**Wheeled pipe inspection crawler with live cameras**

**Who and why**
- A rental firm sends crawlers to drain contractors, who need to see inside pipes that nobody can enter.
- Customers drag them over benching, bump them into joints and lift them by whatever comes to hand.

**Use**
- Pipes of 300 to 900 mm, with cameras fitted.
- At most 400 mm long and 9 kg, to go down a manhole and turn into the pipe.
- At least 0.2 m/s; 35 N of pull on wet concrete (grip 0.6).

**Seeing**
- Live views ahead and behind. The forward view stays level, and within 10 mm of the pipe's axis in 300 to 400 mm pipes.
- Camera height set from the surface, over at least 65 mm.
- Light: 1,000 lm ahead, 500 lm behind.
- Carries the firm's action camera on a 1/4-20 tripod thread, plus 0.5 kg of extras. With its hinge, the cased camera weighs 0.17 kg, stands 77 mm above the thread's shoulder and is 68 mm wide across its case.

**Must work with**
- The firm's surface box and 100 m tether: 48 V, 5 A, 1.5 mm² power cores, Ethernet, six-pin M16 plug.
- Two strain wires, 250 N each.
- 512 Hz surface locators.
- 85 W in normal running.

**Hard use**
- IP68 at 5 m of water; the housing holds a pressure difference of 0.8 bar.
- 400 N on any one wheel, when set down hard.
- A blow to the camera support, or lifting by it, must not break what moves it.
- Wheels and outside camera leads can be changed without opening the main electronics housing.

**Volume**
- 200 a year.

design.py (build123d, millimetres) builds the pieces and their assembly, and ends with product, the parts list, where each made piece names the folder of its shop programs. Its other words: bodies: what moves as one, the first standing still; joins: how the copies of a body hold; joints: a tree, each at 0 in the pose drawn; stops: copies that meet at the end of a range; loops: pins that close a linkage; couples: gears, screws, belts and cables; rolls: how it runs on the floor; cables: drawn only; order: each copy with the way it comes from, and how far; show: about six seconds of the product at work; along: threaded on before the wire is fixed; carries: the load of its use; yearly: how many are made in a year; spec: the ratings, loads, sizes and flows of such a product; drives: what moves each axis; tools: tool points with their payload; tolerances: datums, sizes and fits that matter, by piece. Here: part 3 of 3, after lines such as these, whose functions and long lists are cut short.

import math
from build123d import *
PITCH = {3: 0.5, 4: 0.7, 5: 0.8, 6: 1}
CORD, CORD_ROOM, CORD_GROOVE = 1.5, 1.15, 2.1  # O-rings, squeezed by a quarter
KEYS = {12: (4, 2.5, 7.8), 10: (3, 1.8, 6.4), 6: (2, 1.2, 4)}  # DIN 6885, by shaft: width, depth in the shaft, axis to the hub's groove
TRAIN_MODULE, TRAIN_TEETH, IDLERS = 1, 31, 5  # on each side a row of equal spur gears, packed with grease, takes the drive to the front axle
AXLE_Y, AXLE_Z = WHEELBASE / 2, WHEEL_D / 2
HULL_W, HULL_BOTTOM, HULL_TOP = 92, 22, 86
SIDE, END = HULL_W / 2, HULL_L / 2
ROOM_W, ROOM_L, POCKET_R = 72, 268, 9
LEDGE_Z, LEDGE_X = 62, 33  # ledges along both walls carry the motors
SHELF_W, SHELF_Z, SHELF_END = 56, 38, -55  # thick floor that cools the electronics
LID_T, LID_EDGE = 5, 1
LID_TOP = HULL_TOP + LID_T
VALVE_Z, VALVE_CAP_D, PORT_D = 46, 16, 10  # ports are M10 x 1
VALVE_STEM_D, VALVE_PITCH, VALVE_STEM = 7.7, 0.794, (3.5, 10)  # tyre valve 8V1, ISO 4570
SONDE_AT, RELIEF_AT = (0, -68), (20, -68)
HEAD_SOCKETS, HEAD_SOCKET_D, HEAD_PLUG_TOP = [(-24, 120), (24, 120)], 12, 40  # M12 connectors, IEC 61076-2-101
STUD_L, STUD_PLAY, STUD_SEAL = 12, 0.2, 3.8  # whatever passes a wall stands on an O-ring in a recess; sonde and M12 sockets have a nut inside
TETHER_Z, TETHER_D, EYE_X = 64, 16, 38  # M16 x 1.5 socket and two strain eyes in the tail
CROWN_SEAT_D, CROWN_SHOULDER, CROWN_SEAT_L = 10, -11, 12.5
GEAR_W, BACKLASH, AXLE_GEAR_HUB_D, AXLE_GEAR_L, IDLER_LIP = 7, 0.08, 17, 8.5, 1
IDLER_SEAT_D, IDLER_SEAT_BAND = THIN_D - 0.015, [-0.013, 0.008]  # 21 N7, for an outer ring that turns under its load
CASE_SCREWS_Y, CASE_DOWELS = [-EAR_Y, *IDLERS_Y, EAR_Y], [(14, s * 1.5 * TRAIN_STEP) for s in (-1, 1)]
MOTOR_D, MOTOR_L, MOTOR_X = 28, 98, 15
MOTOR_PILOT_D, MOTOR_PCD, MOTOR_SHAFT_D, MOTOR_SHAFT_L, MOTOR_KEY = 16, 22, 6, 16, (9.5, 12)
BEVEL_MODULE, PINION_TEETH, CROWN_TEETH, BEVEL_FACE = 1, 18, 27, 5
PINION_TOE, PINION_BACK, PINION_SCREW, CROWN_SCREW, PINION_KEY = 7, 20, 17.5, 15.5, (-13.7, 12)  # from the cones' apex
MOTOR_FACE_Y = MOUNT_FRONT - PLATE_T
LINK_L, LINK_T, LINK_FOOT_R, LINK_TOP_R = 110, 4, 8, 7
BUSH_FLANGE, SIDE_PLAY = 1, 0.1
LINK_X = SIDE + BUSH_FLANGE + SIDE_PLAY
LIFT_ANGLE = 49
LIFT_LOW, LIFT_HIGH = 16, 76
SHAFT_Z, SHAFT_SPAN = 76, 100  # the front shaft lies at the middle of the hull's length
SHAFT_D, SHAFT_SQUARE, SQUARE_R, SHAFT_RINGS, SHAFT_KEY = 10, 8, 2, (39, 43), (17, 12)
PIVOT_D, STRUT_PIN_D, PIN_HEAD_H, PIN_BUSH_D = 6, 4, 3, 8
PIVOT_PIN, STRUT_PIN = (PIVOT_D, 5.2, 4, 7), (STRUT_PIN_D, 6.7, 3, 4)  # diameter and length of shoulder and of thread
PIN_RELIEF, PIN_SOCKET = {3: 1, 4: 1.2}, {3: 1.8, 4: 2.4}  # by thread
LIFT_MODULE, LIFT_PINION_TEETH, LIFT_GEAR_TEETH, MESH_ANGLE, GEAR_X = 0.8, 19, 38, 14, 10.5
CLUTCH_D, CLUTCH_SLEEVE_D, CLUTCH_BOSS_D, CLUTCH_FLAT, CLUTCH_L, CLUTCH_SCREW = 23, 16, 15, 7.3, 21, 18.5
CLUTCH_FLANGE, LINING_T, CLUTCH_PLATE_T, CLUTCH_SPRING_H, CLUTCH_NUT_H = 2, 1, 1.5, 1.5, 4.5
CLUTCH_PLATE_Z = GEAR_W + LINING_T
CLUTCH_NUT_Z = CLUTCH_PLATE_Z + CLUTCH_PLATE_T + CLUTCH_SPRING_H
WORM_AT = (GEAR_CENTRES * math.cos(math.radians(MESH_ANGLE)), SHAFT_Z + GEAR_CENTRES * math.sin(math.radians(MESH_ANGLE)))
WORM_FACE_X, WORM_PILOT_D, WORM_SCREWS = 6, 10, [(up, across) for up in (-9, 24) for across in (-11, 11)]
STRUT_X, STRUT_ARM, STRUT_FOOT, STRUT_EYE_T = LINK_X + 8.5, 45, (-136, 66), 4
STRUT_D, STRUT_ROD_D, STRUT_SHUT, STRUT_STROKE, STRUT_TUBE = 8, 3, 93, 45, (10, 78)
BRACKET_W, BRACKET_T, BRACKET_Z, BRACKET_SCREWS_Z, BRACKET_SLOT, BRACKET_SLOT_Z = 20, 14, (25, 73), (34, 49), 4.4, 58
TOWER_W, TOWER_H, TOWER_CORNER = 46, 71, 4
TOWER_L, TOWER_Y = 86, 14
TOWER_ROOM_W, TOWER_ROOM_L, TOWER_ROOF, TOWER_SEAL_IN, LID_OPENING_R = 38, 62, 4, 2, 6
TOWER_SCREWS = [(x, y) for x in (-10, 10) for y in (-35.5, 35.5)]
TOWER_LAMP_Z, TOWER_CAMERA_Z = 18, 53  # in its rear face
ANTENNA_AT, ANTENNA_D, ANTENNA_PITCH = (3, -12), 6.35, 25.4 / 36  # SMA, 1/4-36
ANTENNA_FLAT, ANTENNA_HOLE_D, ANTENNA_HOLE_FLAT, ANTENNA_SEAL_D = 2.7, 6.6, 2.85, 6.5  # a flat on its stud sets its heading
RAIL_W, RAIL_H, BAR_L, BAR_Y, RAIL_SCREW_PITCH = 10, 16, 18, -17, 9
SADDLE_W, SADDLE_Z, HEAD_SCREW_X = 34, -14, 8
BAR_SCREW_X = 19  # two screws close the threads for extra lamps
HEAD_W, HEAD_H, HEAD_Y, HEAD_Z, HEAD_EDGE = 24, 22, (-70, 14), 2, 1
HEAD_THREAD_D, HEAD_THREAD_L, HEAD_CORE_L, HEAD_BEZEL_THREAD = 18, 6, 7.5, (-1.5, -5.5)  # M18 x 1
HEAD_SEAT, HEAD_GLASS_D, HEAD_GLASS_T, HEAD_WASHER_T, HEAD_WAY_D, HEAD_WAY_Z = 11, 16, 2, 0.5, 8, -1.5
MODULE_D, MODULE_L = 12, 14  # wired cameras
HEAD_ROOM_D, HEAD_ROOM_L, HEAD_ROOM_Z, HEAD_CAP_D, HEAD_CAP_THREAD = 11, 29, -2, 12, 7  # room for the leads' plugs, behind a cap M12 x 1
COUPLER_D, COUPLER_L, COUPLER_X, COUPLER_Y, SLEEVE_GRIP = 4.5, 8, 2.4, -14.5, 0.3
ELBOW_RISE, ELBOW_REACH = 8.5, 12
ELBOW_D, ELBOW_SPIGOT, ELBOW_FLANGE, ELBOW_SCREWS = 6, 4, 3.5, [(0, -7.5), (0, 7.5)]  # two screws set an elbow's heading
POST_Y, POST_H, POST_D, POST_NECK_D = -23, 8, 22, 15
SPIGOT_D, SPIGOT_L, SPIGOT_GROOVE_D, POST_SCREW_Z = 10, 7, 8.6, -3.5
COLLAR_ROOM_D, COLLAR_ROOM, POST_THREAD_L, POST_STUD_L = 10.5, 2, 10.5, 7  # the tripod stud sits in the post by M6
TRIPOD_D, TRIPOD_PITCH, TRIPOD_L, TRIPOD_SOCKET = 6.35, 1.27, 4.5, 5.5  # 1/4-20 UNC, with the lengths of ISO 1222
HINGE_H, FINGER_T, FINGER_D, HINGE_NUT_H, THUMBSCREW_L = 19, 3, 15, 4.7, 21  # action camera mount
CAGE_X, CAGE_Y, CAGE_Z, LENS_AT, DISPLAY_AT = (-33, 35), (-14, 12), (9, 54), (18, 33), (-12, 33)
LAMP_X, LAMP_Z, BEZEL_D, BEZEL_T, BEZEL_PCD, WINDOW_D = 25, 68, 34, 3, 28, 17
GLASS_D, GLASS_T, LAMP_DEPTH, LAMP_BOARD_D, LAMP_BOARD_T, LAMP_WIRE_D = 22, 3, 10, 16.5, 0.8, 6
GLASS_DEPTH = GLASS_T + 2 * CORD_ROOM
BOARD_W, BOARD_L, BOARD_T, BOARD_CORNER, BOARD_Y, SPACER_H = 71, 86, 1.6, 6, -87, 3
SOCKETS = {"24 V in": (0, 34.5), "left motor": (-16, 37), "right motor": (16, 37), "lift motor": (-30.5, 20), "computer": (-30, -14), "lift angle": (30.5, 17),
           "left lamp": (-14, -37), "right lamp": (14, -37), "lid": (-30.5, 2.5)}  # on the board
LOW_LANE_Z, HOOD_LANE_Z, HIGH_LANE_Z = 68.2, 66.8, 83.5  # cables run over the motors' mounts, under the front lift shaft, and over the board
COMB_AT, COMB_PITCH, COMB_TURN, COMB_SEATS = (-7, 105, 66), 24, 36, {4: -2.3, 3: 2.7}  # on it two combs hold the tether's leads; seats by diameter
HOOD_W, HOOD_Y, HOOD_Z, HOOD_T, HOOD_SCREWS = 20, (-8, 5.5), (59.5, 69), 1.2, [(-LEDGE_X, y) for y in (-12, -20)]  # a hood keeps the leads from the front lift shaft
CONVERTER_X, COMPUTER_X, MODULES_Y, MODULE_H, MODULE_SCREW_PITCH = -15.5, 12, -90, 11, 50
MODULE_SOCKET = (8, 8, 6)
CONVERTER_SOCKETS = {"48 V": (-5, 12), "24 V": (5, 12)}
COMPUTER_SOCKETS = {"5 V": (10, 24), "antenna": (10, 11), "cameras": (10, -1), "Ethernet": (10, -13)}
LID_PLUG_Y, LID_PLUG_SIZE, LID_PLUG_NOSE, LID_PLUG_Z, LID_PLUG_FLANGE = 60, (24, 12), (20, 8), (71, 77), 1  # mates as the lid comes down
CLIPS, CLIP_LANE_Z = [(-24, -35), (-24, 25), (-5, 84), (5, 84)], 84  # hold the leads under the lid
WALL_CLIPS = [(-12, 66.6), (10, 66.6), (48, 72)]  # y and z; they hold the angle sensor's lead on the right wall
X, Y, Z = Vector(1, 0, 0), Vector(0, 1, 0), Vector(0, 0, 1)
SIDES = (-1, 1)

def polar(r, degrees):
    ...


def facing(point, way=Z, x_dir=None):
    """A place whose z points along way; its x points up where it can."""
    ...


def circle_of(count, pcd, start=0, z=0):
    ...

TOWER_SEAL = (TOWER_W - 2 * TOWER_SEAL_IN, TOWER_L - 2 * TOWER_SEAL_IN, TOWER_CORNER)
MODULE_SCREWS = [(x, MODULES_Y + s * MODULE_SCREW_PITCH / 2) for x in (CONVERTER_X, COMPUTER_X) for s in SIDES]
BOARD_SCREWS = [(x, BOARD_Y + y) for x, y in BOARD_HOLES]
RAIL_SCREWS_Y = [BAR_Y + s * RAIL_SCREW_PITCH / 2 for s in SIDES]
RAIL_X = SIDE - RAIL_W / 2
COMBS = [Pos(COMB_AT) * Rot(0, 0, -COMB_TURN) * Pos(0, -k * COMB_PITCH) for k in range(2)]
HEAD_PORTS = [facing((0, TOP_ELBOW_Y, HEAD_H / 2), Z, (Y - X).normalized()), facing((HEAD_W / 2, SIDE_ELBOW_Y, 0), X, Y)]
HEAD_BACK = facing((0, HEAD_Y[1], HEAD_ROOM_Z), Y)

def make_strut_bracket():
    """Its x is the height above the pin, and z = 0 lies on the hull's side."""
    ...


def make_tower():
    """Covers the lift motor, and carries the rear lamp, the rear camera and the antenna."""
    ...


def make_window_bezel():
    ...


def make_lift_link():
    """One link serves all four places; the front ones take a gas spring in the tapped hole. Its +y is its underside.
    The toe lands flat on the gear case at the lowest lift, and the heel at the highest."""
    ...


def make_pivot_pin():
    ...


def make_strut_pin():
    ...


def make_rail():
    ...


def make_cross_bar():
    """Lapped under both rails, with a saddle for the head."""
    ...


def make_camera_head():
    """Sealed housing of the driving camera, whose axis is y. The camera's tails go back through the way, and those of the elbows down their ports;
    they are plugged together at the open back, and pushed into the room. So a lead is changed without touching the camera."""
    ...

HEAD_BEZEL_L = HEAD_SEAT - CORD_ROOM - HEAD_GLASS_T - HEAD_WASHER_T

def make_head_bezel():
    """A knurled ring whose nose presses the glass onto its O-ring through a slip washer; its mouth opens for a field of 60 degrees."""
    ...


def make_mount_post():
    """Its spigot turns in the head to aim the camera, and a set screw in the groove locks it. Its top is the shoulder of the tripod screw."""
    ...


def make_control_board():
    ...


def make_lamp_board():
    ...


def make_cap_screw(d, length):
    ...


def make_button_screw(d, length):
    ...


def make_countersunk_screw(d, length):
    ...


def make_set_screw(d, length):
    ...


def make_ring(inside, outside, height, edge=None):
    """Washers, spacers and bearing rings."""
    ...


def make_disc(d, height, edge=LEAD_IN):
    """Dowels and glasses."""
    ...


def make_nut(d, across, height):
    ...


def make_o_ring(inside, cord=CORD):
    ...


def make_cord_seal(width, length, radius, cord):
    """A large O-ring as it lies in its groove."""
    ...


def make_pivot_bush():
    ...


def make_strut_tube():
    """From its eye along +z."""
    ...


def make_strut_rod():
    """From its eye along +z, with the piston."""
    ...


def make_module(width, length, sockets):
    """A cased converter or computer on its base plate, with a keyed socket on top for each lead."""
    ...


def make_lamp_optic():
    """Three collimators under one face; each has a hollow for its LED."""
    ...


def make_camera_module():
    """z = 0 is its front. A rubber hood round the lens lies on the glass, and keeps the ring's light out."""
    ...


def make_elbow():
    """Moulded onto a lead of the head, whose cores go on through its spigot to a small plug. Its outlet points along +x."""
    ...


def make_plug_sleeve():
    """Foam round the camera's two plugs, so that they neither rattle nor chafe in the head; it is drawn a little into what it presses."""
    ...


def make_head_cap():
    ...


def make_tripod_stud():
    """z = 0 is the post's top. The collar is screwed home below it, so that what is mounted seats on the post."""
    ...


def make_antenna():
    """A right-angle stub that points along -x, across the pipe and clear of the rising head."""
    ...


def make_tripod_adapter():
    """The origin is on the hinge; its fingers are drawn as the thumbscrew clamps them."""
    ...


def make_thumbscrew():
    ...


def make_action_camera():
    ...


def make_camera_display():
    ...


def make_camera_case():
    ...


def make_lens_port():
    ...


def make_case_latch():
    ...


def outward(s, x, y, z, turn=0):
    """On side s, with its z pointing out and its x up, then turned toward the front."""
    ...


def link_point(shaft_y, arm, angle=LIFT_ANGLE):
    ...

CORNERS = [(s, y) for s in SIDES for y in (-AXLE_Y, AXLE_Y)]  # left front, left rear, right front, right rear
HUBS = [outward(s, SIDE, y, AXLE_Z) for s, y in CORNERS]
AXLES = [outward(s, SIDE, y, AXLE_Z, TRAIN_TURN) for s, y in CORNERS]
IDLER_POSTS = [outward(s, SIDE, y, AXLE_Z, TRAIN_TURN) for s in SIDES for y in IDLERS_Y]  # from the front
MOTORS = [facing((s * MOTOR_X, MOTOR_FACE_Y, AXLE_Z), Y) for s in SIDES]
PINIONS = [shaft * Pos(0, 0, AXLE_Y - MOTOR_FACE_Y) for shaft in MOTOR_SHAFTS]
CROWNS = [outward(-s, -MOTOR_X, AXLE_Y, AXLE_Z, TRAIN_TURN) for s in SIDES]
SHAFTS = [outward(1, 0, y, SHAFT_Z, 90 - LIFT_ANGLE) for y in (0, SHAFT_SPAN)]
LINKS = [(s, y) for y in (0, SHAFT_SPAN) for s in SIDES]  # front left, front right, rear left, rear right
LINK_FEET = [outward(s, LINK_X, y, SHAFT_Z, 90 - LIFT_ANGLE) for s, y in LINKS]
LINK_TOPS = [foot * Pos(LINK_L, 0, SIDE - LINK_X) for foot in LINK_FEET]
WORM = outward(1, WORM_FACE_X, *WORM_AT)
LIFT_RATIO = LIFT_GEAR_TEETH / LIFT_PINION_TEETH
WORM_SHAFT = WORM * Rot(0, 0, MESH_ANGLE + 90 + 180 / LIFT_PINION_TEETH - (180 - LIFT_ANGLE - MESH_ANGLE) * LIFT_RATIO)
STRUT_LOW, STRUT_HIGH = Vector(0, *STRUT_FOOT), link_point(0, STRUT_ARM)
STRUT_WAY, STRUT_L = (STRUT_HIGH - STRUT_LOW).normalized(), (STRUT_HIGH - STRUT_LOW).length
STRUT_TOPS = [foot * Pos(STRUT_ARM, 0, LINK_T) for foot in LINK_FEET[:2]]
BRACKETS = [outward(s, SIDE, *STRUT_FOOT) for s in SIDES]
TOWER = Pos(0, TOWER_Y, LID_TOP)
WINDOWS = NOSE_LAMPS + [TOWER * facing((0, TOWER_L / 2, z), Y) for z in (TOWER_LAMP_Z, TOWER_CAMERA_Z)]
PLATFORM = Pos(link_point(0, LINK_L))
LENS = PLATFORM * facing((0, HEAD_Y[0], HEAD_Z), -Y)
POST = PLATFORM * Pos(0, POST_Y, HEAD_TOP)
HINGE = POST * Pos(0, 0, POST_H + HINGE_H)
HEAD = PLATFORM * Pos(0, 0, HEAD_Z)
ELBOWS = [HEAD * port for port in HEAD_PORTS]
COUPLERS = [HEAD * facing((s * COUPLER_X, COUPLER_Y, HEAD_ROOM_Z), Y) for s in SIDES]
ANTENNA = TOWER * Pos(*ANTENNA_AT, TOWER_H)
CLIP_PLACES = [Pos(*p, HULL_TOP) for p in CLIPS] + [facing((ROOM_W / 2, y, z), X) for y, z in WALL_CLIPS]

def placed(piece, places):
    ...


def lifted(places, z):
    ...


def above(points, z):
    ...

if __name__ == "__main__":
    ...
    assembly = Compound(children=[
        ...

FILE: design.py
        # lift linkage
        *placed(make_lift_link(), [foot * Pos(0, 0, LINK_T / 2) * Rot(180 * (s < 0), 0, 0) for foot, (s, _) in zip(LINK_FEET, LINKS)]),  # Lift link
        *placed(make_ring(4.3, 12, 1), lifted(LINK_FEET, LINK_T)),  # Link washer
        *placed(make_button_screw(4, 8), lifted(LINK_FEET, LINK_T + 1)),  # Link screw
        *placed(make_pivot_bush(), lifted(LINK_TOPS, SIDE_PLAY)),  # Pivot bush
        *placed(make_pivot_pin(), LINK_TOPS),  # Pivot pin
        *placed(make_strut_bracket(), BRACKETS),  # Strut bracket
        *placed(make_cap_screw(4, 16), [outward(s, SIDE + BRACKET_T - 4, STRUT_FOOT[0], z) for s in SIDES for z in BRACKET_SCREWS_Z]),  # Bracket screw
        *placed(make_strut_rod(), [facing(STRUT_LOW + X * s * STRUT_X, STRUT_WAY, X) for s in SIDES]),  # Gas spring rod
        *placed(make_strut_tube(), [facing(STRUT_HIGH + X * s * STRUT_X, -STRUT_WAY, X) for s in SIDES]),  # Gas spring tube
        *placed(make_ring(STRUT_PIN_D + 0.2, STRUT_D, STRUT_X - STRUT_EYE_T / 2 - LINK_X - LINK_T), STRUT_TOPS),  # Strut spacer
        *placed(make_strut_pin(), lifted(BRACKETS, STRUT_X - SIDE - BRACKET_SLOT / 2) + STRUT_TOPS),  # Strut pin
        # tower, windows and electronics
        TOWER * make_tower(),  # Tower-1
        TOWER * Pos(0, 0, -CORD_ROOM / 2) * make_cord_seal(*TOWER_SEAL, CORD),  # Tower seal-1
        *placed(make_button_screw(4, 12), [TOWER * facing((x, y, -LID_T - LID_PLUG_FLANGE * (y > 0)), -Z) for x, y in TOWER_SCREWS]),  # Tower screw
        ANTENNA * make_antenna(),  # Antenna-1
        ANTENNA * Pos(0, 0, -CORD_ROOM / 2) * make_o_ring(ANTENNA_SEAL_D),  # Antenna seal-1
        ANTENNA * facing(Z * -TOWER_ROOF, -Z) * make_nut(ANTENNA_D, 9.5, 2.4),  # Antenna nut-1
        *placed(make_lamp_board(), lifted(WINDOWS[:3], -LAMP_DEPTH)),  # Lamp board
        *placed(make_lamp_optic(), lifted(WINDOWS[:3], LAMP_BOARD_T - LAMP_DEPTH)),  # Lamp optic
        *placed(make_o_ring(19), [w * Pos(0, 0, z) for w in WINDOWS for z in (CORD_ROOM / 2 - GLASS_DEPTH, -CORD_ROOM / 2)]),  # Window seal
        *placed(make_disc(GLASS_D, GLASS_T, 0.2), lifted(WINDOWS, -CORD_ROOM - GLASS_T)),  # Window glass
        *placed(make_window_bezel(), WINDOWS),  # Window bezel
        *placed(make_button_screw(3, 8), [w * p for w in WINDOWS for p in circle_of(3, BEZEL_PCD, 180, BEZEL_T)]),  # Bezel screw
        *placed(make_camera_module(), [LENS * Pos(0, 0, -HEAD_SEAT), WINDOWS[3] * Pos(0, 0, -GLASS_DEPTH)]),  # Camera module
        Pos(CONVERTER_X, MODULES_Y, SHELF_Z) * make_module(23, 58, CONVERTER_SOCKETS),  # Converter-1
        Pos(COMPUTER_X, MODULES_Y, SHELF_Z) * make_module(30, 65, COMPUTER_SOCKETS),  # Video computer-1
        *placed(make_cap_screw(3, 16), above(MODULE_SCREWS, SHELF_Z + MODULE_H)),  # Module screw
        *placed(make_ring(3.2, 6, SPACER_H), above(BOARD_SCREWS, LEDGE_Z)),  # Board spacer
        Pos(0, BOARD_Y, LEDGE_Z + SPACER_H) * make_control_board(),  # Control board-1
        *placed(make_cap_screw(3, 10), above(BOARD_SCREWS, LEDGE_Z + SPACER_H + BOARD_T)),  # Board screw
        # platform and head
        PLATFORM * Pos(0, BAR_Y) * make_cross_bar(),  # Cross bar-1
        *placed(make_rail(), [PLATFORM * Pos(s * RAIL_X, 0) for s in SIDES]),  # Rail
        *placed(make_cap_screw(3, 16), [PLATFORM * Pos(s * RAIL_X, y, RAIL_H / 2) for s in SIDES for y in RAIL_SCREWS_Y]),  # Rail screw
        *placed(make_button_screw(4, 6), [PLATFORM * Pos(s * BAR_SCREW_X, BAR_Y, RAIL_H / 2) for s in SIDES]),  # Bar screw
        HEAD * make_camera_head(),  # Camera head-1
        *placed(make_countersunk_screw(4, 12), [PLATFORM * facing((s * HEAD_SCREW_X, BAR_Y, SADDLE_Z), -Z) for s in SIDES]),  # Head screw
        LENS * Pos(0, 0, CORD_ROOM / 2 - HEAD_SEAT) * make_o_ring(13),  # Head seal-1

        LENS * Pos(0, 0, -HEAD_BEZEL_L - HEAD_WASHER_T) * make_ring(MODULE_D, HEAD_GLASS_D, HEAD_WASHER_T),  # Head washer-1
        LENS * Pos(0, 0, CORD_ROOM - HEAD_SEAT) * make_disc(HEAD_GLASS_D, HEAD_GLASS_T, 0.2),  # Head glass-1
        LENS * make_head_bezel(),  # Head bezel-1
        *placed(make_elbow(), ELBOWS),  # Cable elbow
        *placed(make_o_ring(ELBOW_D), lifted(ELBOWS, -CORD_ROOM / 2)),  # Elbow seal
        *placed(make_button_screw(3, 8), [elbow * p for elbow in ELBOWS for p in above(ELBOW_SCREWS, ELBOW_FLANGE)]),  # Elbow screw
        *placed(make_disc(COUPLER_D, COUPLER_L), COUPLERS),  # Camera plug
        HEAD * facing((0, COUPLER_Y, HEAD_ROOM_Z), Y) * make_plug_sleeve(),  # Plug sleeve-1
        HEAD * HEAD_BACK * make_head_cap(),  # Head cap-1
        HEAD * HEAD_BACK * Pos(0, 0, -CORD_ROOM / 2) * make_o_ring(HEAD_CAP_D),  # Cap seal-1
        POST * make_mount_post(),  # Mount post-1
        POST * Pos(0, 0, POST_H) * make_tripod_stud(),  # Tripod stud-1
        POST * facing((SPIGOT_GROOVE_D / 2 + 6, 0, POST_SCREW_Z), X) * make_set_screw(3, 6),  # Post set screw-1
        # action camera
        HINGE * make_tripod_adapter(),  # Tripod adapter-1
        HINGE * facing(X * -2.5 * FINGER_T, -X) * make_nut(5, 8, HINGE_NUT_H),  # Hinge nut-1
        HINGE * facing(X * 2.5 * FINGER_T, X) * make_thumbscrew(),  # Thumbscrew-1
        HINGE * make_camera_case(),  # Camera case-1
        HINGE * make_action_camera(),  # Action camera-1
        HINGE * make_camera_display(),  # Camera display-1
        HINGE * make_lens_port(),  # Lens port-1
        HINGE * facing((LENS_AT[0], CAGE_Y[0] - 4, LENS_AT[1]), -Y) * make_disc(22, 2, 0.2),  # Port glass-1
        HINGE * make_case_latch(),  # Case latch-1
    ])


# ================================================================ the product
ALUMINIUM, STAINLESS, BLACK, BRIGHT = "aluminium 6061-T6", "stainless steel 303", "#26272b anodised", "aluminium"


def made(name, material, finish, **more):
    return {name: {"folder": name.lower().replace(" ", "_"), "material": material, "finish": finish, **more}}


def bought(name, what, finish="stainless steel", **more):
    return {name: {"bought": what, "finish": finish, **more}}


def seal(name, what):
    return bought(name, what, "black rubber", material="rubber NBR")


def thread(d, pitch, start, end, male=True, at=(0, 0)):
    return {"male": male, "d": d, "pitch": pitch, "from": [*at, start], "to": [*at, end]}


def radial_thread(d, z, outside, inside):
    return {"male": False, "d": d, "pitch": PITCH[d], "from": [outside / 2, 0, z], "to": [inside / 2, 0, z]}


def copies(name, *numbers):
    return [f"{name}-{k}" for k in numbers]


def nth(name, k, each):
    """The k-th set of so many copies."""
    return copies(name, *range((k - 1) * each + 1, k * each + 1))


def put(names, way, travel=30):
    return {"put": [names] if isinstance(names, str) else names, "from": list(way), "travel": travel}


def group(name, first, *steps):
    return {"group": name, "steps": [{"put": [first] if isinstance(first, str) else first}, *steps]}


def way_of(place, local=Z):
    return (place * Pos(local)).position - place.position


def hinge(name, parent, child, at, **more):
    return {"name": name, "type": "hinge", "on": parent, "moves": child, "at": list(at), "axis": list(X), **more}


CAMERA_UNIT = "action camera with battery and WiFi, in its dive case"
DRIVE_UNIT = "DC gear motor 24 V 20 W, planetary 100:1, 80 rpm, 1.5 N m, 28 mm, keyed shaft, with Hall encoder"
LIFT_UNIT = "DC worm gear motor 24 V 4 W, self-locking, 4 rpm, 1.2 N m, 2.4 N m momentary, keyed shaft, with Hall encoder"
CLUTCH_UNIT = "friction torque limiter 23 mm, bore 10 with keyway, set to 4 N m"
SENSOR_UNIT = "through-shaft magnetic angle sensor 3.3 V, bore 10"
SPRING_UNIT = "stainless gas spring 8/3, 10 N, stroke 45, with eyes 4.1"
pieces = {
    **made("Hull", ALUMINIUM, BLACK), **made("Lid", ALUMINIUM, BLACK), **made("Gear case", ALUMINIUM, BLACK), **made("Bumper", ALUMINIUM, BLACK),
    **made("Keel", "stainless steel 304", "black paint"), **made("Strut bracket", ALUMINIUM, BLACK), **made("Tower", ALUMINIUM, BRIGHT), **made("Window bezel", ALUMINIUM, BLACK),
    **made("Drive axle", "stainless steel 420", "stainless steel"), **made("Idle axle", "stainless steel 420", "stainless steel"), **made("Axle gear", "alloy steel 42CrMo4", "blackened steel"),
    **made("Idler gear", "alloy steel 42CrMo4", "blackened steel"), **made("Pinion shaft", "alloy steel 42CrMo4", "blackened steel"), **made("Motor plate", ALUMINIUM, BRIGHT),
    **made("Seal carrier", ALUMINIUM, BRIGHT), **made("Rim", ALUMINIUM, BRIGHT), **made("Tyre", "rubber NR", "black rubber"),
    **made("Motor mount", ALUMINIUM, BRIGHT), **made("Lift shaft", STAINLESS, "stainless steel"), **made("Shaft bush", "acetal (POM)", "black plastic"),
    **made("Lift gear", "alloy steel 42CrMo4", "blackened steel"), **made("Lift pinion", "alloy steel 42CrMo4", "blackened steel"), **made("Lift motor stand", ALUMINIUM, BRIGHT),
    **made("Lift link", "stainless steel 304", "stainless steel"), **made("Gear guard", "PA12", "white plastic"), **made("Lead hood", "PA12", "white plastic"),
    **made("Pivot pin", STAINLESS, "stainless steel", threads=[thread(4, PITCH[4], -PIN_RELIEF[4], -PIVOT_PIN[3])]),
    **made("Strut pin", STAINLESS, "stainless steel", threads=[thread(3, PITCH[3], -PIN_RELIEF[3], -STRUT_PIN[3])]),
    **made("Cross bar", ALUMINIUM, "#6d6f73 anodised"), **made("Rail", ALUMINIUM, "#6d6f73 anodised"), **made("Camera head", ALUMINIUM, BRIGHT),
    **made("Head bezel", ALUMINIUM, BLACK, threads=[thread(HEAD_THREAD_D, 1, *HEAD_BEZEL_THREAD)]),
    **made("Mount post", ALUMINIUM, BLACK),
    **made("Control board", "FR4", "green plastic"), **made("Lamp board", "FR4", "white plastic"),
    # drives
    **bought("Drive motor", DRIVE_UNIT, "steel", grams=280, threads=[thread(3, PITCH[3], 0, -7.5, False, tuple(p.position)[:2]) for p in circle_of(4, MOTOR_PCD, 45)]),
    **bought("Drive motor shaft", DRIVE_UNIT, "steel", grams=6),
    **bought("Lift motor", LIFT_UNIT, "steel", grams=165, threads=[thread(3, PITCH[3], 0, -7.5, False, p) for p in WORM_SCREWS]),
    **bought("Lift motor shaft", LIFT_UNIT, "steel", grams=6),
    **bought("Bevel pinion", "hardened bevel gear, module 1, 18 teeth, bore 6 with keyway", "blackened steel", material="steel C45", threads=[radial_thread(3, -PINION_SCREW, 14, 2 * KEYS[MOTOR_SHAFT_D][2])]),
    **bought("Crown gear", "hardened bevel gear, module 1, 27 teeth, bore 10 with keyway", "blackened steel", material="steel C45", threads=[radial_thread(4, -CROWN_SCREW, 20, 2 * KEYS[CROWN_SEAT_D][2])]),
    **bought("Clutch hub", CLUTCH_UNIT, "steel", material="steel C45", threads=[thread(CLUTCH_SLEEVE_D, 1, CLUTCH_NUT_Z + CLUTCH_NUT_H + 0.5, CLUTCH_PLATE_Z),
             {"male": False, "d": 3, "pitch": PITCH[3], "from": [0, -CLUTCH_BOSS_D / 2, CLUTCH_SCREW], "to": [0, -SHAFT_D / 2, CLUTCH_SCREW]}]),
    **bought("Clutch lining", CLUTCH_UNIT, "#5a4632 plastic", material="phenolic laminate"), **bought("Clutch plate", CLUTCH_UNIT, "steel", material="steel C45"),
    **bought("Clutch disc spring", CLUTCH_UNIT, "blackened steel", material="spring steel"),
    **bought("Clutch nut", CLUTCH_UNIT, "steel", material="steel C45", threads=[thread(CLUTCH_SLEEVE_D, 1, 0, CLUTCH_NUT_H, False)]),
    **bought("Idler bearing inner ring", "BEARING 6801 C3", "steel"), **bought("Idler bearing outer ring", "BEARING 6801 C3", "steel"),
    **bought("Pinion bearing inner ring", "BEARING 6801", "steel"), **bought("Pinion bearing outer ring", "BEARING 6801", "steel"),
    **bought("Idler spacer", "nylon spacer 12.2 x 14.5 x 2.5", "white plastic", material="PA6"), **bought("Head washer", "PTFE washer 12 x 16 x 0.5", "white plastic", material="PTFE"),
    **bought("Bearing inner ring", "BEARING 6001", "steel"), **bought("Bearing outer ring", "BEARING 6001", "steel"),
    **bought("Gas spring rod", SPRING_UNIT, grams=10), **bought("Gas spring tube", SPRING_UNIT, grams=22),
    **bought("Pivot bush", "flanged polymer bush 6 x 8 x 5", "black plastic", material="acetal (POM)"), **bought("Lug bush", "polymer sleeve bush 6 x 8 x 5", "black plastic", material="acetal (POM)"),
    **{name: {"bought": "parallel key DIN 6885 A 2 x 2 x 12, C45", "finish": "steel", "material": "steel C45"} for name in ("Motor key", "Pinion key", "Lift pinion key")},
    **bought("Strut spacer", "nylon spacer 4.2 x 8 x 2.5", "black plastic", material="PA6"), **bought("Board spacer", "nylon spacer 3.2 x 6 x 3", "white plastic", material="PA6"),
    # electrics and fittings
    **bought("Angle sensor", SENSOR_UNIT, "black plastic", grams=6), **bought("Sensor rotor", SENSOR_UNIT, "white plastic", grams=2),
    **bought("Converter", "DC/DC converter 48 V to 24 V 200 W, eighth brick for 36 to 75 V, with input fuse, on a base plate", "black plastic", grams=45),
    **bought("Video computer", "single-board computer 5 V 4 W with Ethernet, USB and WiFi, on a heat spreader", BLACK, grams=45),
    **bought("Camera module", "USB camera module 5 V 1 W, 12 mm, with LED ring and lens hood", "black plastic", grams=4),
    **bought("Tether socket", "sealed bulkhead socket M16, 6 pins, 60 V 5 A", grams=50, threads=[thread(TETHER_D, 1.5, -CORD_ROOM, -13)]),
    **bought("Sonde", "potted locating sonde 512 Hz, 5 V 0.3 W, stud M10 x 1", "black plastic", grams=22, threads=[thread(PORT_D, 1, -2, -STUD_L)]),
    **bought("Antenna", "sealed 2.4 GHz stub antenna, right angle, flanged SMA bulkhead with a flat", "dark grey plastic", grams=6, threads=[thread(ANTENNA_D, ANTENNA_PITCH, -2, -8)]),
    **bought("Antenna nut", "bulkhead nut 1/4-36", material="stainless steel 304", threads=[thread(ANTENNA_D, ANTENNA_PITCH, 0, 2.4, False)]),
    **bought("Fill valve", "stainless tank valve M10 x 1, stem 8V1", grams=10, threads=[thread(PORT_D, 1, -CORD_ROOM, -9), thread(VALVE_STEM_D, VALVE_PITCH, *VALVE_STEM)]),
    **bought("Valve cap", "stainless valve cap 8V1 with seal and hexagon socket", material="stainless steel 316", threads=[thread(VALVE_STEM_D, VALVE_PITCH, VALVE_STEM[0], VALVE_STEM[1] + 0.5, False)]),
    **bought("Relief valve", "relief valve 0.8 bar, M10 x 1, with seal", "black plastic", grams=12, threads=[thread(PORT_D, 1, 0, -7)]),
    **bought("Head socket", "sealed M12 panel socket, 4 pins, 60 V 4 A", grams=14, threads=[thread(HEAD_SOCKET_D, 1, -2, -STUD_L), thread(HEAD_SOCKET_D, 1, 5, 14)]),
    **bought("Head plug", "sealed moulded M12 plug, 4 pins, 60 V 4 A", "black plastic", grams=12, threads=[thread(HEAD_SOCKET_D, 1, 7, 14, False)]),
    **bought("Lid plug", "floating blind-mate plug, 14 pins 3 A and one coaxial contact, on its bracket", "black plastic", grams=8),
    **bought("Lid socket", "blind-mate socket, 14 pins 3 A and one coaxial contact", "black plastic", grams=6),
    **bought("Lead clip", "self-adhesive cable clip 9 x 9", "white plastic", material="PA6"),
    **bought("Lamp optic", "triple collimator lens 16.5 x 4.8, 45 degrees", "clear", material="PC"),
    **bought("Cable elbow", "sealed right-angle flange entry, moulded on its lead", "black plastic", grams=4),
    **bought("Camera plug", "keyed micro plug and socket, 4 pins 1 A", "black plastic", grams=0.3),
    **bought("Plug sleeve", "anti-rattle foam sleeve 11 x 8 for two plugs", "black rubber", material="foam"),
    **bought("Head cap", "stainless blanking plug M12 x 1 with hexagon socket", material="stainless steel 316", threads=[thread(HEAD_CAP_D, 1, -CORD_ROOM, -5.5)]),
    **bought("Tripod stud", "stainless adapter stud with collar, M6 to 1/4-20", material="stainless steel 303",
             threads=[thread(6, PITCH[6], -COLLAR_ROOM, -COLLAR_ROOM - POST_STUD_L), thread(TRIPOD_D, TRIPOD_PITCH, -0.5, TRIPOD_L)]),
    **bought("Strain eye", "stainless eye bolt M6", threads=[thread(6, PITCH[6], 0, -10)], material="stainless steel 316"),
    **bought("Window glass", "toughened glass disc 22 x 3", "clear", material="glass"), **bought("Head glass", "toughened glass disc 16 x 2", "clear", material="glass"),
    # action camera
    **bought("Action camera", CAMERA_UNIT, "silver plastic", grams=82), **bought("Camera display", CAMERA_UNIT, "#70736f plastic", grams=2),
    **bought("Camera case", CAMERA_UNIT, "clear", material="PC", grams=50), **bought("Lens port", CAMERA_UNIT, "#45424a plastic", grams=8),
    **bought("Port glass", CAMERA_UNIT, "#24222e plastic", grams=2), **bought("Case latch", CAMERA_UNIT, "dark grey plastic", grams=5),
    **bought("Tripod adapter", "action camera tripod adapter, 1/4-20", "black plastic", material="PC", grams=8, threads=[thread(TRIPOD_D, TRIPOD_PITCH, -HINGE_H, TRIPOD_SOCKET - HINGE_H, False)]),
    **bought("Thumbscrew", "action camera thumbscrew M5", "black plastic", grams=9, threads=[thread(5, PITCH[5], 0, -THUMBSCREW_L)]), **bought("Hinge nut", "ISO4032 M5"),
    # seals
    **seal("Lid seal", "O-ring 215 x 2"), **seal("Case seal", "O-ring 155 x 1.5"), **seal("Tower seal", "O-ring 75 x 1.5"), **seal("Screw seal", "ORING 5x1.5"),
    **seal("Carrier seal", "ORING 28x1.5"), **seal("Axle O-ring", "ORING 12x1.5"), **seal("Shaft O-ring", "O-ring 7.5 x 1.5"), **seal("Window seal", "ORING 19x1.5"),
    **seal("Head seal", "ORING 13x1.5"), **seal("Lip seal", "radial shaft seal 12 x 22 x 7"),
    **seal("Bush O-ring", "ORING 12.5x1"), **seal("Sonde seal", "ORING 10x1.5"), **seal("Socket seal", "ORING 12x1.5"), **seal("V-ring", "V-ring seal VA-18"),
    **seal("Valve seal", "ORING 10x1.5"), **seal("Tether seal", "ORING 16x1.5"), **seal("Antenna seal", "ORING 6.5x1.5"), **seal("Elbow seal", "ORING 6x1.5"), **seal("Cap seal", "ORING 12x1.5"),
    # keys, dowels and screws; all screws and threaded pins go in with medium threadlocker
    **{name: {"bought": what, "finish": "stainless steel"} for name, what in {
        "Axle key": "parallel key DIN 6885 A 4 x 4 x 8", "Wheel key": "parallel key DIN 6885 A 3 x 3 x 12", "Crown key": "parallel key DIN 6885 A 3 x 3 x 10",
        "Lid dowel": "ISO2338 3x12", "Guard screw": "ISO7380 M3x6", "Elbow screw": "ISO7380 M3x8", "Bar screw": "ISO7380 M4x6",
        "Shaft key": "parallel key DIN 6885 A 3 x 3 x 12", "Case dowel": "ISO2338 4x12", "Ledge dowel": "ISO2338 3x10", "Plate dowel": "ISO2338 3x10", "Wheel washer": "large washer DIN 9021 M4",
        "Link washer": "large washer DIN 9021 M4", "Lid screw": "ISO7380 M3x10", "Keel screw": "ISO10642 M4x12", "Bumper screw": "ISO4762 M4x10", "Plate screw": "ISO4762 M3x10",
        "Case screw": "ISO4762 M4x16", "Carrier screw": "ISO7380 M3x10", "Wheel screw": "ISO7380 M4x12", "Mount screw": "ISO4762 M3x10", "Motor screw": "ISO10642 M3x10",
        "Pinion set screw": "ISO4026 M3x3", "Crown set screw": "ISO4026 M4x4", "Clutch set screw": "ISO4026 M3x3", "Post set screw": "ISO4026 M3x6", "Stand screw": "ISO4762 M3x8", "Lift motor screw": "ISO10642 M3x10",
        "Sonde nut": "ISO4035 M10x1", "Socket nut": "ISO4035 M12x1", "Socket screw": "ISO4762 M3x8",
        "Sensor screw": "ISO4762 M3x8", "Link screw": "ISO7380 M4x8", "Bracket screw": "ISO4762 M4x16", "Tower screw": "ISO7380 M4x12", "Bezel screw": "ISO7380 M3x8",
        "Module screw": "ISO4762 M3x16", "Board screw": "ISO4762 M3x10", "Rail screw": "ISO4762 M3x16", "Head screw": "ISO10642 M4x12"}.items()},
}

HANDS = {1: "left", 2: "right"}
WHEELS = {1: "left front wheel", 2: "left rear wheel", 3: "right front wheel", 4: "right rear wheel"}
AXLE_OF = {1: "Idle axle-1", 2: "Drive axle-1", 3: "Idle axle-2", 4: "Drive axle-2"}
IDLER_OF = dict(enumerate((f"{hand} idler {n + 1}" for hand in HANDS.values() for n in range(IDLERS)), 1))
CLUTCH_STACK = ["Clutch hub-1", "Clutch lining-1", "Lift gear-1", "Clutch lining-2", "Clutch plate-1", "Clutch disc spring-1", "Clutch nut-1"]
CAMERA = ["Camera case-1", "Action camera-1", "Camera display-1", "Lens port-1", "Port glass-1", "Case latch-1"]
LID_CLIPS, HULL_CLIPS = nth("Lead clip", 1, len(CLIPS)), nth("Lead clip", 1, len(CLIP_PLACES))[len(CLIPS):]
bodies = {"hull": ["Hull-1"]}
for k, wheel in WHEELS.items():
    bodies[wheel] = [AXLE_OF[k], *copies("Bearing inner ring", k, k + 4), *[f"{n}-{k}" for n in ("Axle gear", "Axle key", "Wheel key", "Rim", "V-ring", "Tyre", "Wheel washer", "Wheel screw")]]
for k, hand in HANDS.items():
    bodies[f"{hand} rear wheel"] += [f"{n}-{k}" for n in ("Crown gear", "Crown key", "Crown set screw")]
    bodies[f"{hand} motor"] = [f"{n}-{k}" for n in ("Drive motor shaft", "Motor key", "Pinion shaft", "Pinion key", "Bevel pinion", "Pinion set screw")] + nth("Pinion bearing inner ring", k, 2)
    bodies[f"{hand} strut rod"], bodies[f"{hand} strut tube"] = [f"Gas spring rod-{k}"], [f"Gas spring tube-{k}"]
for k, idler in IDLER_OF.items():
    bodies[idler] = [f"Idler gear-{k}", f"Idler bearing outer ring-{k}"]
for k, arms in ((1, "front links"), (2, "rear links")):
    bodies[arms] = [f"Lift shaft-{k}", f"Shaft key-{k}", *nth("Shaft O-ring", k, 4), *[c for n in ("Lift link", "Link washer", "Link screw", "Pivot bush") for c in nth(n, k, 2)]]
bodies["front links"] += [*CLUTCH_STACK, "Clutch set screw-1", *copies("Strut pin", 3, 4), *copies("Strut spacer", 1, 2)]
bodies["rear links"] += ["Sensor rotor-1"]
bodies["lift motor"] = ["Lift motor shaft-1", "Lift pinion-1", "Lift pinion key-1"]
bodies["platform"] = ["Cross bar-1", *copies("Rail", 1, 2), *nth("Rail screw", 1, 4), *nth("Pivot pin", 1, 4), "Camera head-1", *copies("Head screw", 1, 2), "Head seal-1", "Head glass-1", "Head washer-1",
                      "Head bezel-1", "Camera module-1", *[c for n in ("Cable elbow", "Elbow seal", "Camera plug", "Bar screw") for c in nth(n, 1, 2)], *nth("Elbow screw", 1, 4), "Plug sleeve-1", "Head cap-1", "Cap seal-1",
                      "Mount post-1", "Tripod stud-1", "Post set screw-1", "Tripod adapter-1", "Hinge nut-1", "Thumbscrew-1"]
bodies["action camera"] = CAMERA

joints = [hinge(wheel, "hull", wheel, HUBS[k - 1].position) for k, wheel in WHEELS.items()]
joints += [hinge(idler, "hull", idler, IDLER_POSTS[k - 1].position) for k, idler in IDLER_OF.items()]
joints += [hinge("lift", "hull", "front links", SHAFTS[0].position, axis=list(-X), range=[LIFT_LOW - LIFT_ANGLE, LIFT_HIGH - LIFT_ANGLE]),
           hinge("lift motor", "hull", "lift motor", WORM.position, axis=list(-X)),
           hinge("rear links", "hull", "rear links", SHAFTS[1].position), hinge("platform", "front links", "platform", PLATFORM.position),
           hinge("camera tilt", "platform", "action camera", HINGE.position, range=[-90, 90], holds_by=["Tripod adapter-1", "Camera case-1"])]
loops, couples = [{"between": ["platform", "rear links"], "at": list(link_point(SHAFT_SPAN, LINK_L)), "axis": list(X)}], []
for (k, hand), s in zip(HANDS.items(), SIDES):
    joints += [hinge(f"{hand} motor", "hull", f"{hand} motor", MOTORS[k - 1].position, axis=list(Y)),
               hinge(f"{hand} strut foot", "hull", f"{hand} strut rod", STRUT_LOW + X * s * STRUT_X),
               {"name": f"{hand} gas spring", "type": "slide", "on": f"{hand} strut rod", "moves": f"{hand} strut tube", "at": list(STRUT_HIGH + X * s * STRUT_X), "axis": list(STRUT_WAY),
                "range": [STRUT_SHUT - STRUT_L, STRUT_SHUT + STRUT_STROKE - STRUT_L]}]
    loops += [{"between": [f"{hand} strut tube", "front links"], "at": list(STRUT_HIGH + X * s * STRUT_X), "axis": list(X)}]
    couples += [{"follows": f"{hand} motor", "drive": f"{hand} rear wheel", "ratio": s * CROWN_TEETH / PINION_TEETH, "between": [f"Bevel pinion-{k}", f"Crown gear-{k}"]}]
    train = [(f"{hand} rear wheel", f"Axle gear-{2 * k}"), *[(IDLER_OF[n], f"Idler gear-{n}") for n in range(k * IDLERS, (k - 1) * IDLERS, -1)], (f"{hand} front wheel", f"Axle gear-{2 * k - 1}")]
    couples += [{"follows": follower, "drive": driver, "ratio": -1, "between": [gear, mate]} for (driver, mate), (follower, gear) in zip(train, train[1:])]
couples += [{"follows": "lift motor", "drive": "lift", "ratio": -LIFT_RATIO, "between": ["Lift pinion-1", "Lift gear-1"]}]

joins = [[f"Tyre-{k}", f"Rim-{k}", "glue"] for k in WHEELS] + [[f"Lamp board-{k}", "Hull-1" if k < 3 else "Tower-1", "glue"] for k in (1, 2, 3)] + [["Camera module-2", "Tower-1", "glue"], ["Camera module-1", "Camera head-1", "glue"]]
joins += [pair + ["press"] for k in range(1, 5) for pair in ([f"Lip seal-{k}", f"Seal carrier-{k}"], [f"Pivot bush-{k}", f"Lift link-{k}"], [f"Case dowel-{k}", "Hull-1"])]
joins += [[*pair, "glue"] for pair in (("Camera display-1", "Action camera-1"), ("Lens port-1", "Camera case-1"), ("Port glass-1", "Lens port-1"))]
joins += [[dowel, "Hull-1", "press"] for dowel in nth("Ledge dowel", 1, 4) + nth("Lid dowel", 1, 2)] + [[dowel, "Motor mount-1", "press"] for dowel in nth("Plate dowel", 1, 2)]
joins += [[f"Idler bearing outer ring-{k}", f"Idler gear-{k}", "press"] for k in IDLER_OF] + [["Lug bush-1", "Lift motor stand-1", "press"]]
joins += [["Plug sleeve-1", held, "press"] for held in ("Camera head-1", *nth("Camera plug", 1, 2))]
joins += [[f"Lamp optic-{k}", f"Lamp board-{k}", "glue"] for k in (1, 2, 3)] + [[clip, "Lid-1" if clip in LID_CLIPS else "Hull-1", "glue"] for clip in LID_CLIPS + HULL_CLIPS]


def bearing(k, name="Bearing"):
    return [f"{name} inner ring-{k}", f"{name} outer ring-{k}"]


def glazing(k):
    out, behind = way_of(WINDOWS[k - 1]), [f"Lamp board-{k}", f"Lamp optic-{k}"] if k < 4 else ["Camera module-2"]
    return [put(c, out) for c in (*behind, f"Window seal-{2 * k - 1}", f"Window glass-{k}", f"Window seal-{2 * k}", f"Window bezel-{k}", nth("Bezel screw", k, 3))]


order = [{"put": ["Hull-1"]}, put("Keel-1", -Z), put(nth("Keel screw", 1, 4), -Z)]
for k, (s, y) in enumerate(CORNERS, 1):
    out, key = X * s, way_of(AXLES[k - 1], X)
    order += [group(f"axle {k}", AXLE_OF[k], put(bearing(k), -out), put(f"Axle key-{k}", key), put(f"Axle gear-{k}", out, 55), *([put(f"Crown key-{k // 2}", key)] if y > 0 else [])), put(f"@axle {k}", out, 40)]
for k, s in enumerate(SIDES, 1):
    out, idlers = X * s, range((k - 1) * IDLERS + 1, k * IDLERS + 1)
    order += [{"put": [f"Crown gear-{k}"], "path": [list(-out * 14), list(Z * 70)]}, put(f"Crown set screw-{k}", way_of(CROWNS[k - 1], X), 50), put(nth("Case dowel", k, 2), out),
              *[group(f"idler {n}", f"Idler gear-{n}", put(bearing(n, "Idler bearing"), -out)) for n in idlers],
              group(f"case {k}", f"Gear case-{k}", *[put(f"@idler {n}", -out) for n in idlers], put(nth("Idler spacer", k, IDLERS), -out), put([f"Case seal-{k}", *nth("Screw seal", k, IDLERS)], -out)),
              put(f"@case {k}", out, 60), put(nth("Case screw", k, len(CASE_SCREWS_Y)), out)]
for k, (s, y) in enumerate(CORNERS, 1):
    out = X * s
    order += [put(bearing(k + 4), out, 50), put(f"Carrier seal-{k}", out, 40),
              group(f"carrier {k}", f"Seal carrier-{k}", put(nth("Axle O-ring", k, 2), out), put(f"Lip seal-{k}", out)), put(f"@carrier {k}", out, 40), put(nth("Carrier screw", k, 4), out)]
for k in HANDS:
    order += [group(f"pinion shaft {k}", f"Pinion shaft-{k}", put(bearing(2 * k - 1, "Pinion bearing"), Y), put(bearing(2 * k, "Pinion bearing"), -Y), put(f"Pinion key-{k}", way_of(PINIONS[k - 1], X))),
              group(f"motor {k}", [f"Drive motor-{k}", f"Drive motor shaft-{k}"], put(f"Motor key-{k}", way_of(PINIONS[k - 1], X)))]
order += [group("motors", "Motor plate-1", *[step for k in HANDS for step in (put(f"@motor {k}", -Y), put(nth("Motor screw", k, 4), Y))]),
          group("drives", "Motor mount-1", put(nth("Plate dowel", 1, 2), -Y), *[put(f"@pinion shaft {k}", -Y, 40) for k in HANDS], put("@motors", -Y), put(nth("Plate screw", 1, 2), -Y, 105),
                *[step for k in HANDS for step in (put(f"Bevel pinion-{k}", Y), put(f"Pinion set screw-{k}", way_of(PINIONS[k - 1], X)))]),
          put(nth("Ledge dowel", 1, 4), Z, 40), {"put": ["@drives"], "path": [list(-Y * 6), list(Z * 70)]}, put(copies("Mount screw", 1, 2), Z, 40),
          put("Gear guard-1", Z, 60), put(nth("Guard screw", 1, 2), Z, 40), put("Tether seal-1", Y), put("Tether socket-1", Y),  # the tether's leads are laid in the combs now
          group("clutch", CLUTCH_STACK[0], *[put(c, X) for c in CLUTCH_STACK[1:]])]
# a lift shaft goes through its hub bare; then its O-rings go on from each end, over a fitting sleeve
for k, riders in ((1, "@clutch"), (2, ["Angle sensor-1", "Sensor rotor-1"])):
    order += [put(riders, Z, 40), group(f"shaft {k}", f"Lift shaft-{k}", put(f"Shaft key-{k}", way_of(SHAFTS[k - 1], X))), put(f"@shaft {k}", X, 110)]
for k, (s, y) in enumerate(LINKS, 1):
    order += [put(nth("Shaft O-ring", k, 2), X * s), group(f"bush {k}", f"Shaft bush-{k}", put(nth("Bush O-ring", k, 2), X * -s)), put(f"@bush {k}", X * s)]
order += [put("Clutch set screw-1", way_of(SHAFTS[0], -Y)), put("Sensor screw-1", Z), put("Lid socket-1", Z), put(nth("Socket screw", 1, 2), Z),
          group("lift motor", ["Lift motor-1", "Lift motor shaft-1"], put("Lift pinion key-1", way_of(WORM_SHAFT, X))),
          group("lift drive", "Lift motor stand-1", put("Lug bush-1", X), put("Lift pinion-1", Z, 40), put("@lift motor", -X), put(nth("Lift motor screw", 1, 4), X)),
          {"put": ["@lift drive"], "path": [list((Y * polar(5, MESH_ANGLE).X + Z * polar(5, MESH_ANGLE).Y)), list(Z * 50)]}, put(nth("Stand screw", 1, 4), Z, 40),
          {"put": ["Lead hood-1"], "path": [list(-Y * 16), list(Z * 40)]}, put(nth("Guard screw", 2, 2), Z, 40), {"put": HULL_CLIPS, "path": [list(-X), list(Z * 30)]},
          put("Valve seal-1", -Y), put("Fill valve-1", -Y), put(copies("Strain eye", 1, 2), Y), *glazing(1), *glazing(2),
          put(["Converter-1", "Video computer-1"], Z, 60), put(nth("Module screw", 1, 4), Z, 60), put(nth("Board spacer", 1, 4), Z), put("Control board-1", Z), put(nth("Board screw", 1, 4), Z),
          group("tower", "Tower-1", put("Antenna seal-1", Z), put("Antenna-1", Z), put("Antenna nut-1", -Z, 75), *glazing(3), *glazing(4)),
          group("lid", "Lid-1", put("Tower seal-1", Z), put("@tower", Z), put("Lid plug-1", -Z), put(nth("Tower screw", 1, 4), -Z),
                put(["Sonde seal-1", *nth("Socket seal", 1, 2)], Z), put(["Sonde-1", "Relief valve-1", *nth("Head socket", 1, 2)], Z),
                put(["Sonde nut-1", *nth("Socket nut", 1, 2)], -Z), put(LID_CLIPS, -Z)),
          put(nth("Lid dowel", 1, 2), Z), put("Lid seal-1", Z, 80), put("@lid", Z, 80), put(nth("Lid screw", 1, 14), Z), put("Bumper-1", -Y), put(copies("Bumper screw", 1, 2), -Y), put("Valve cap-1", -Y),
          group("head", "Camera head-1", *[put(c, -Y) for c in ("Camera module-1", "Head seal-1", "Head glass-1", "Head washer-1", "Head bezel-1")],
                *[put(c, way_of(ELBOWS[k - 1])) for k in (1, 2) for c in (f"Elbow seal-{k}", f"Cable elbow-{k}", nth("Elbow screw", k, 2))],
                group("plugs", "Plug sleeve-1", put(nth("Camera plug", 1, 2), Y)), put("@plugs", Y, 35), put("Cap seal-1", Y), put("Head cap-1", Y), put("Mount post-1", Z), put("Post set screw-1", X), put("Tripod stud-1", Z)),
          group("platform", "Cross bar-1", put(copies("Rail", 1, 2), Z), put(nth("Rail screw", 1, 4), Z), put(nth("Bar screw", 1, 2), Z), put("@head", Z), put(copies("Head screw", 1, 2), -Z))]
for k, (s, y) in enumerate(LINKS, 1):
    order += [group(f"link {k}", f"Lift link-{k}", put(f"Pivot bush-{k}", X * -s)), *[put(c, X * s) for c in (f"@link {k}", f"Link washer-{k}", f"Link screw-{k}")]]
order += [put("@platform", Z, 40), *[put(copies("Pivot pin", k, k + 2), X * s) for k, s in enumerate(SIDES, 1)], put(nth("Head plug", 1, 2), Z)]
for k, s in enumerate(SIDES, 1):
    order += [put(f"Strut bracket-{k}", X * s), put(nth("Bracket screw", k, 2), X * s), put([f"Gas spring rod-{k}", f"Gas spring tube-{k}"], (Z - Y * 0.5).normalized(), 20), put(f"Strut pin-{k}", X * s),
              put(f"Strut spacer-{k}", Y), put(f"Strut pin-{k + 2}", X * s)]
for k, (s, y) in enumerate(CORNERS, 1):
    order += [put(f"Wheel key-{k}", way_of(AXLES[k - 1], X), 10), group(f"wheel {k}", f"Rim-{k}", {"put": [f"Tyre-{k}"], "from": list(X * s), "travel": 40}, put(f"V-ring-{k}", X * -s)),
              *[put(c, X * s) for c in (f"@wheel {k}", f"Wheel washer-{k}", f"Wheel screw-{k}")]]
order += [put("Tripod adapter-1", Z), put("Hinge nut-1", -X), put(CAMERA, Z), put("Thumbscrew-1", X)]


def cable(d, *way):
    """way: place and heading, on the hull unless a body is named before them."""
    return {"d": d, "finish": "black rubber", "through": [[step[0] if len(step) == 3 else "hull", list(step[-2]), list(Vector(step[-1]).normalized())] for step in way]}


def plug(socket):
    """A lead rises from its plug on the control board."""
    return Vector(*SOCKETS[socket], LEDGE_Z + SPACER_H + BOARD_T + 7) + Y * BOARD_Y, Z


def module_plug(x, sockets, name, way):
    """A lead goes along way into a socket of converter or computer; all of these are plugged in before the control board is fitted."""
    return Vector(*sockets[name], SHELF_Z + MODULE_H + MODULE_SOCKET[2] / 2) + Vector(x, MODULES_Y) - way * MODULE_SOCKET[0] / 2, way


def converter(name):
    return module_plug(CONVERTER_X, CONVERTER_SOCKETS, name, -Y)


def computer(name, way=X):
    return module_plug(COMPUTER_X, COMPUTER_SOCKETS, name, way)


def lid_plug(x, way):
    """Into the front or the back of the plug under the lid."""
    return Vector(x, LID_PLUG_Y, 81.5) - way * LID_PLUG_SIZE[1] / 2, way


def lid_socket(y, z):
    """Out of the left side of its socket."""
    return (-LID_PLUG_SIZE[0] / 2, LID_PLUG_Y + y, z), -X


def down_the_tower(x):
    """Behind the lift motor, clear of the gears, and into the lid's plug."""
    return [((x, 41, 89), -Z), lid_plug(x, Y)]


def backwards(*way):
    return [(at, -Vector(heading)) for at, heading in way[::-1]]


def lane(x, z, start, end):
    return [((x, y, z), Y if end > start else -Y) for y in (start, end)]


def hooded(x):
    """Forward under the lead hood."""
    return lane(x, HOOD_LANE_Z, HOOD_Y[1] + 1, HOOD_Y[0] - 1)


def combed(d):
    """From the tether socket through both combs of the gear guard."""
    seat = COMB_SEATS[d]
    return [((seat, TETHER_END, COMB_AT[2]), -Y), *[((comb * Pos(seat, y)).position, way_of(comb, -Y)) for comb in COMBS for y in (2, -2)]]


def clipped(y, z):
    """Aft through a clip on the right wall."""
    return lane(ROOM_W / 2 - HULL_TOP + CLIP_LANE_Z, z, y - 2, y + 2)


def in_head(place, way):
    return "platform", (HEAD * Pos(place)).position, way


def head_plug(k):
    return (*HEAD_SOCKETS[k - 1], LID_TOP + HEAD_PLUG_TOP), -Z


def outlet(k):
    return "platform", (ELBOWS[k - 1] * Pos(ELBOW_REACH, 0, ELBOW_RISE)).position, way_of(ELBOWS[k - 1], X)


def on_platform(offset, way):
    return "platform", PLATFORM.position + offset, way


# Rails: 48 V 5 A from the surface box by the tether (power cores of 1.5 mm2, to 100 m); its latching stop button cuts this rail, and so all drives.
#   With all drives at their peak and all lamps lit the crawler takes 148 W: 3.8 A, at 39 V on the converter.
#   24 V 8 A from the converter (5.8 A at that peak), fused at 7 A on the control board; from it an inside 5 V 2 A (computer, rear camera) with 3.3 V 0.3 A,
#   and an outside 5 V 1 A from a short-proof converter of its own, with resettable fuses for the driving camera (0.35 A), its LED ring (0.2 A) and the sonde (0.12 A).
# Wheel motors (1 A, 2.1 A peak) and lift motor (0.2 A, 0.4 A peak): bridges U1 to U3, by the motor cables, which also bring their encoders to the controller U7.
#   The worm holds the lift without power. Angle sensor: analogue input of U7. Tilt and hull pressure: U8 and U9, on the board.
# Nose lamps, in series, and rear lamp (0.65 A, 5.6 W each): current-mode drivers U4 and U10. The controller can only dim them, and they stop without the 3.3 V rail.
#   LED ring: switch Q1. Sonde: switch Q2.
# Cameras: USB of the computer (the driving camera's data only), which talks to the surface by Ethernet, to U7 by a serial line, to the action camera by WiFi.
# Head and lid come off without a lead being cut: the head has its two M12 plugs, and all that lid and tower carry goes through the lid's plug.
TETHER_END, MOTOR_LEAD_Y, STUD_END = END - 18, MOTOR_FACE_Y - MOTOR_L + 10, LID_TOP - STUD_L
cables = [
    # the two loops from the camera head to the lid hang free between elbow and plug; they are 250 long, and the lowest lift takes 230
    cable(4, outlet(1), on_platform((-23, 34, 29.5), (-1, 2, 0.1)), on_platform((-38, 82, 21), (-1, 5, -1.7)), on_platform((-43, 120, 3), (-0.3, 5, -3.5)), on_platform((-43, 146, -11), Y),
          on_platform((-33, 176, 15), (1, 2, 0)), head_plug(1)),
    cable(3, outlet(2), on_platform((30, 38, -9), (0.5, 8, -4)), ((29, 30, 108), Y), ((27, 75, 138), (0, 1, 1)), ((25, 104, 168), Y), head_plug(2)),
    # in the head: from the camera through its two plugs to the elbows; the tails reach out of the open back, and are drawn without that slack
    *[cable(1.5, *[in_head((s * COUPLER_X, y, HEAD_ROOM_Z), Y) for y in (HEAD_Y[0] + HEAD_SEAT + MODULE_L, COUPLER_Y)]) for s in SIDES],

    *[cable(1.5, in_head((s * COUPLER_X, COUPLER_Y + COUPLER_L, HEAD_ROOM_Z), Y), in_head((port * Pos(0, 0, -ELBOW_SPIGOT)).position, way_of(port))) for s, port in zip(SIDES, HEAD_PORTS)],
    # under the lid: from the head's sockets, the sonde, the rear lamp, the rear camera and the antenna to its plug
    *[cable(2, ((x, y, STUD_END), -Z), ((x - s * 7, y, STUD_END - 6), X * -s), ((s * 5, 109, 82), (0, -2, 1)), *lane(s * 5, CLIP_LANE_Z, 101, 80), lid_plug(s * 5, -Y)) for s, (x, y) in zip(SIDES, HEAD_SOCKETS)],
    cable(1.5, ((*SONDE_AT, STUD_END), -Z), ((-5.5, SONDE_AT[1], STUD_END - 4.5), -X), ((-19, -63, 82), (-2, 2, 1)), *lane(CLIPS[0][0], CLIP_LANE_Z, -50, 48), ((-LID_PLUG_SIZE[0] / 2, LID_PLUG_Y, 81.5), X)),
    cable(1.5, ((0, TOWER_Y + TOWER_L / 2 - LAMP_DEPTH, LID_TOP + TOWER_LAMP_Z), -Y), ((-1, 41.5, 103), -Z), *down_the_tower(-4)),
    cable(2.5, ((4.2, 41, 139.8), (1, 0, -1)), ((7, 41.5, 128), -Z), *down_the_tower(0.5)),
    cable(1.5, ((ANTENNA_AT[0], TOWER_Y + ANTENNA_AT[1], LID_TOP + TOWER_H - 8), -Z), ((13, 12, 144), Y), ((13, 32, 138), (0, 1, -1)), ((10, 41, 118), -Z), *down_the_tower(4.5)),
    # from the lid's socket to the computer and the board
    cable(1.5, lid_socket(-4, 69), *lane(-17.9, LOW_LANE_Z, 49, 17), *hooded(-17.9), ((-4, -22, 62), (2, -2, -0.3)), ((7, -44, 59), -Y), ((8, -70, 55), -Y), computer("antenna")),
    cable(3, lid_socket(0, 70), *lane(-20.7, LOW_LANE_Z, 50, 17), *hooded(-20.7), ((-7, -24, 62), (2, -2, -0.3)), ((3, -44, 59), -Y), ((4, -79, 54), -Y), computer("cameras")),
    cable(3, lid_socket(4, 73.5), *lane(-32.6, 72, 46, 23), *hooded(-32.6), *lane(-31, HIGH_LANE_Z, -48, -74), (plug("lid")[0], -Z)),
    # tether socket to converter and computer, converter to board, board to computer
    cable(4, *combed(4), *lane(-28, LOW_LANE_Z, 72, 17), *hooded(-28), ((-26, -34, 61), (0, -9, -1)), converter("48 V")),
    cable(3, *combed(3), *lane(-24.2, LOW_LANE_Z, 69, 17), *hooded(-24.2), ((-10, -26.5, 62), (2, -2, -0.3)), ((-1, -46, 58), -Y), ((0, -89, 54), -Y), computer("Ethernet")),
    cable(3, *backwards(converter("24 V")), ((-10.5, -48, 60), (0, 8, 1)), ((-6, -30, 70), (1, 0, 1)), ((0, BOARD_Y + BOARD_L / 2 + 1, 73), -Y)),
    cable(2.5, plug("computer"), ((-22, -97, 82), (2, 1, 0)), ((22, -50, 82), Y), ((24, -24, 71), -Z), ((24, -40, 59), (0, -4, -1)), computer("5 V", -Y)),
    # motors with their encoders, and the angle sensor; the lift motor's lead is tied to its gearbox
    *[cable(2.5, plug(f"{hand} motor"), ((s * MOTOR_X, -44, 83), Y), ((s * MOTOR_X, MOTOR_LEAD_Y, 73), -Z), ((s * MOTOR_X, MOTOR_LEAD_Y, AXLE_Z + 12.5), -Z)) for s, hand in zip(SIDES, HANDS.values())],
    cable(2.5, plug("lift motor"), ((-27, -58, 80), Y), ((-14, -20, 81), (1, 3, 0)), ((-10, 3.5, 94), Z), ((-8, 3, 140), Z), ((-6, WORM_AT[0] - 11, 150), Y)),
    cable(2, plug("lift angle"), ((32, -60, 80), Y), *clipped(*WALL_CLIPS[0]), *clipped(*WALL_CLIPS[1]), ((34, 25, 71), Y), *clipped(*WALL_CLIPS[2]), ((SHAFT_KEY[0], SHAFT_SPAN - 9.3, SHAFT_Z), Y)),
    # nose lamps
    *[cable(1.5, plug(f"{hand} lamp"), ((s * 19.5, -124.5, 79), X * s), ((s * LAMP_X, -125, 73.5), -Z), ((s * LAMP_X, -131, LAMP_Z), -Y), ((s * LAMP_X, LAMP_DEPTH - END, LAMP_Z), -Y)) for s, hand in zip(SIDES, HANDS.values())],
]

product = {
    "name": "Pipe inspection crawler",
    "yearly": 200,
    "pieces": pieces,
    "bodies": bodies,
    "joins": joins,
    "joints": joints,
    "stops": [{"joint": "lift", "at": angle - LIFT_ANGLE, "between": ["Lift link-1", "Gear case-1"]} for angle in (LIFT_LOW, LIFT_HIGH)],
    "loops": loops,
    "couples": couples,
    "drives": [*[{"joint": f"{hand} rear wheel", "by": [f"Drive motor-{k}", f"Drive motor shaft-{k}"], "rated": 2, "peak": 4, "speed": 320} for k, hand in HANDS.items()],
               {"joint": "lift", "by": ["Lift motor-1", "Lift motor shaft-1"], "rated": 2.2, "peak": 4, "speed": 12, "brake": True}],  # the clutch sets the peak; no brake of its own: the worm locks itself
    "rolls": {"along": list(-Y), "wheels": [[wheel, f"Tyre-{k}"] for k, wheel in WHEELS.items()]},
    "tools": [{"on": "Mount post-1", "at": list(HINGE.position), "payload_kg": 0.5}],
    "carries": [{"on": ["Mount post-1"], "newtons": 5}],
    "tolerances": {"Idler gear": {"features": [{"at": [0, 0, GEAR_W / 2], "d": IDLER_SEAT_D, "size": IDLER_SEAT_BAND}]}},
    "cables": cables,
    "order": order,
    "show": [{"move": {"lift": -30}, "seconds": 1}, {"light": True, "seconds": 0.3}, {"move": {"roll": 250}, "seconds": 1.7},
             {"move": {"lift": 26}, "seconds": 1.5}, {"move": {"camera tilt": -45}, "seconds": 0.7}, {"move": {"roll": 0, "lift": 0, "camera tilt": 0}, "seconds": 1.5}],
    "spec": {"grams": 7000,
             "size": [None, 216, 257], "volts": 48, "watts": 85, "ip": 68, "mates": [["Tripod stud-1", "1/4-20"]],
             "loads": [{"on": eye, "newtons": 250, "way": list(Y)} for eye in copies("Strain eye", 1, 2)] + [{"in": "Hull-1", "bar": 0.8}]},
}
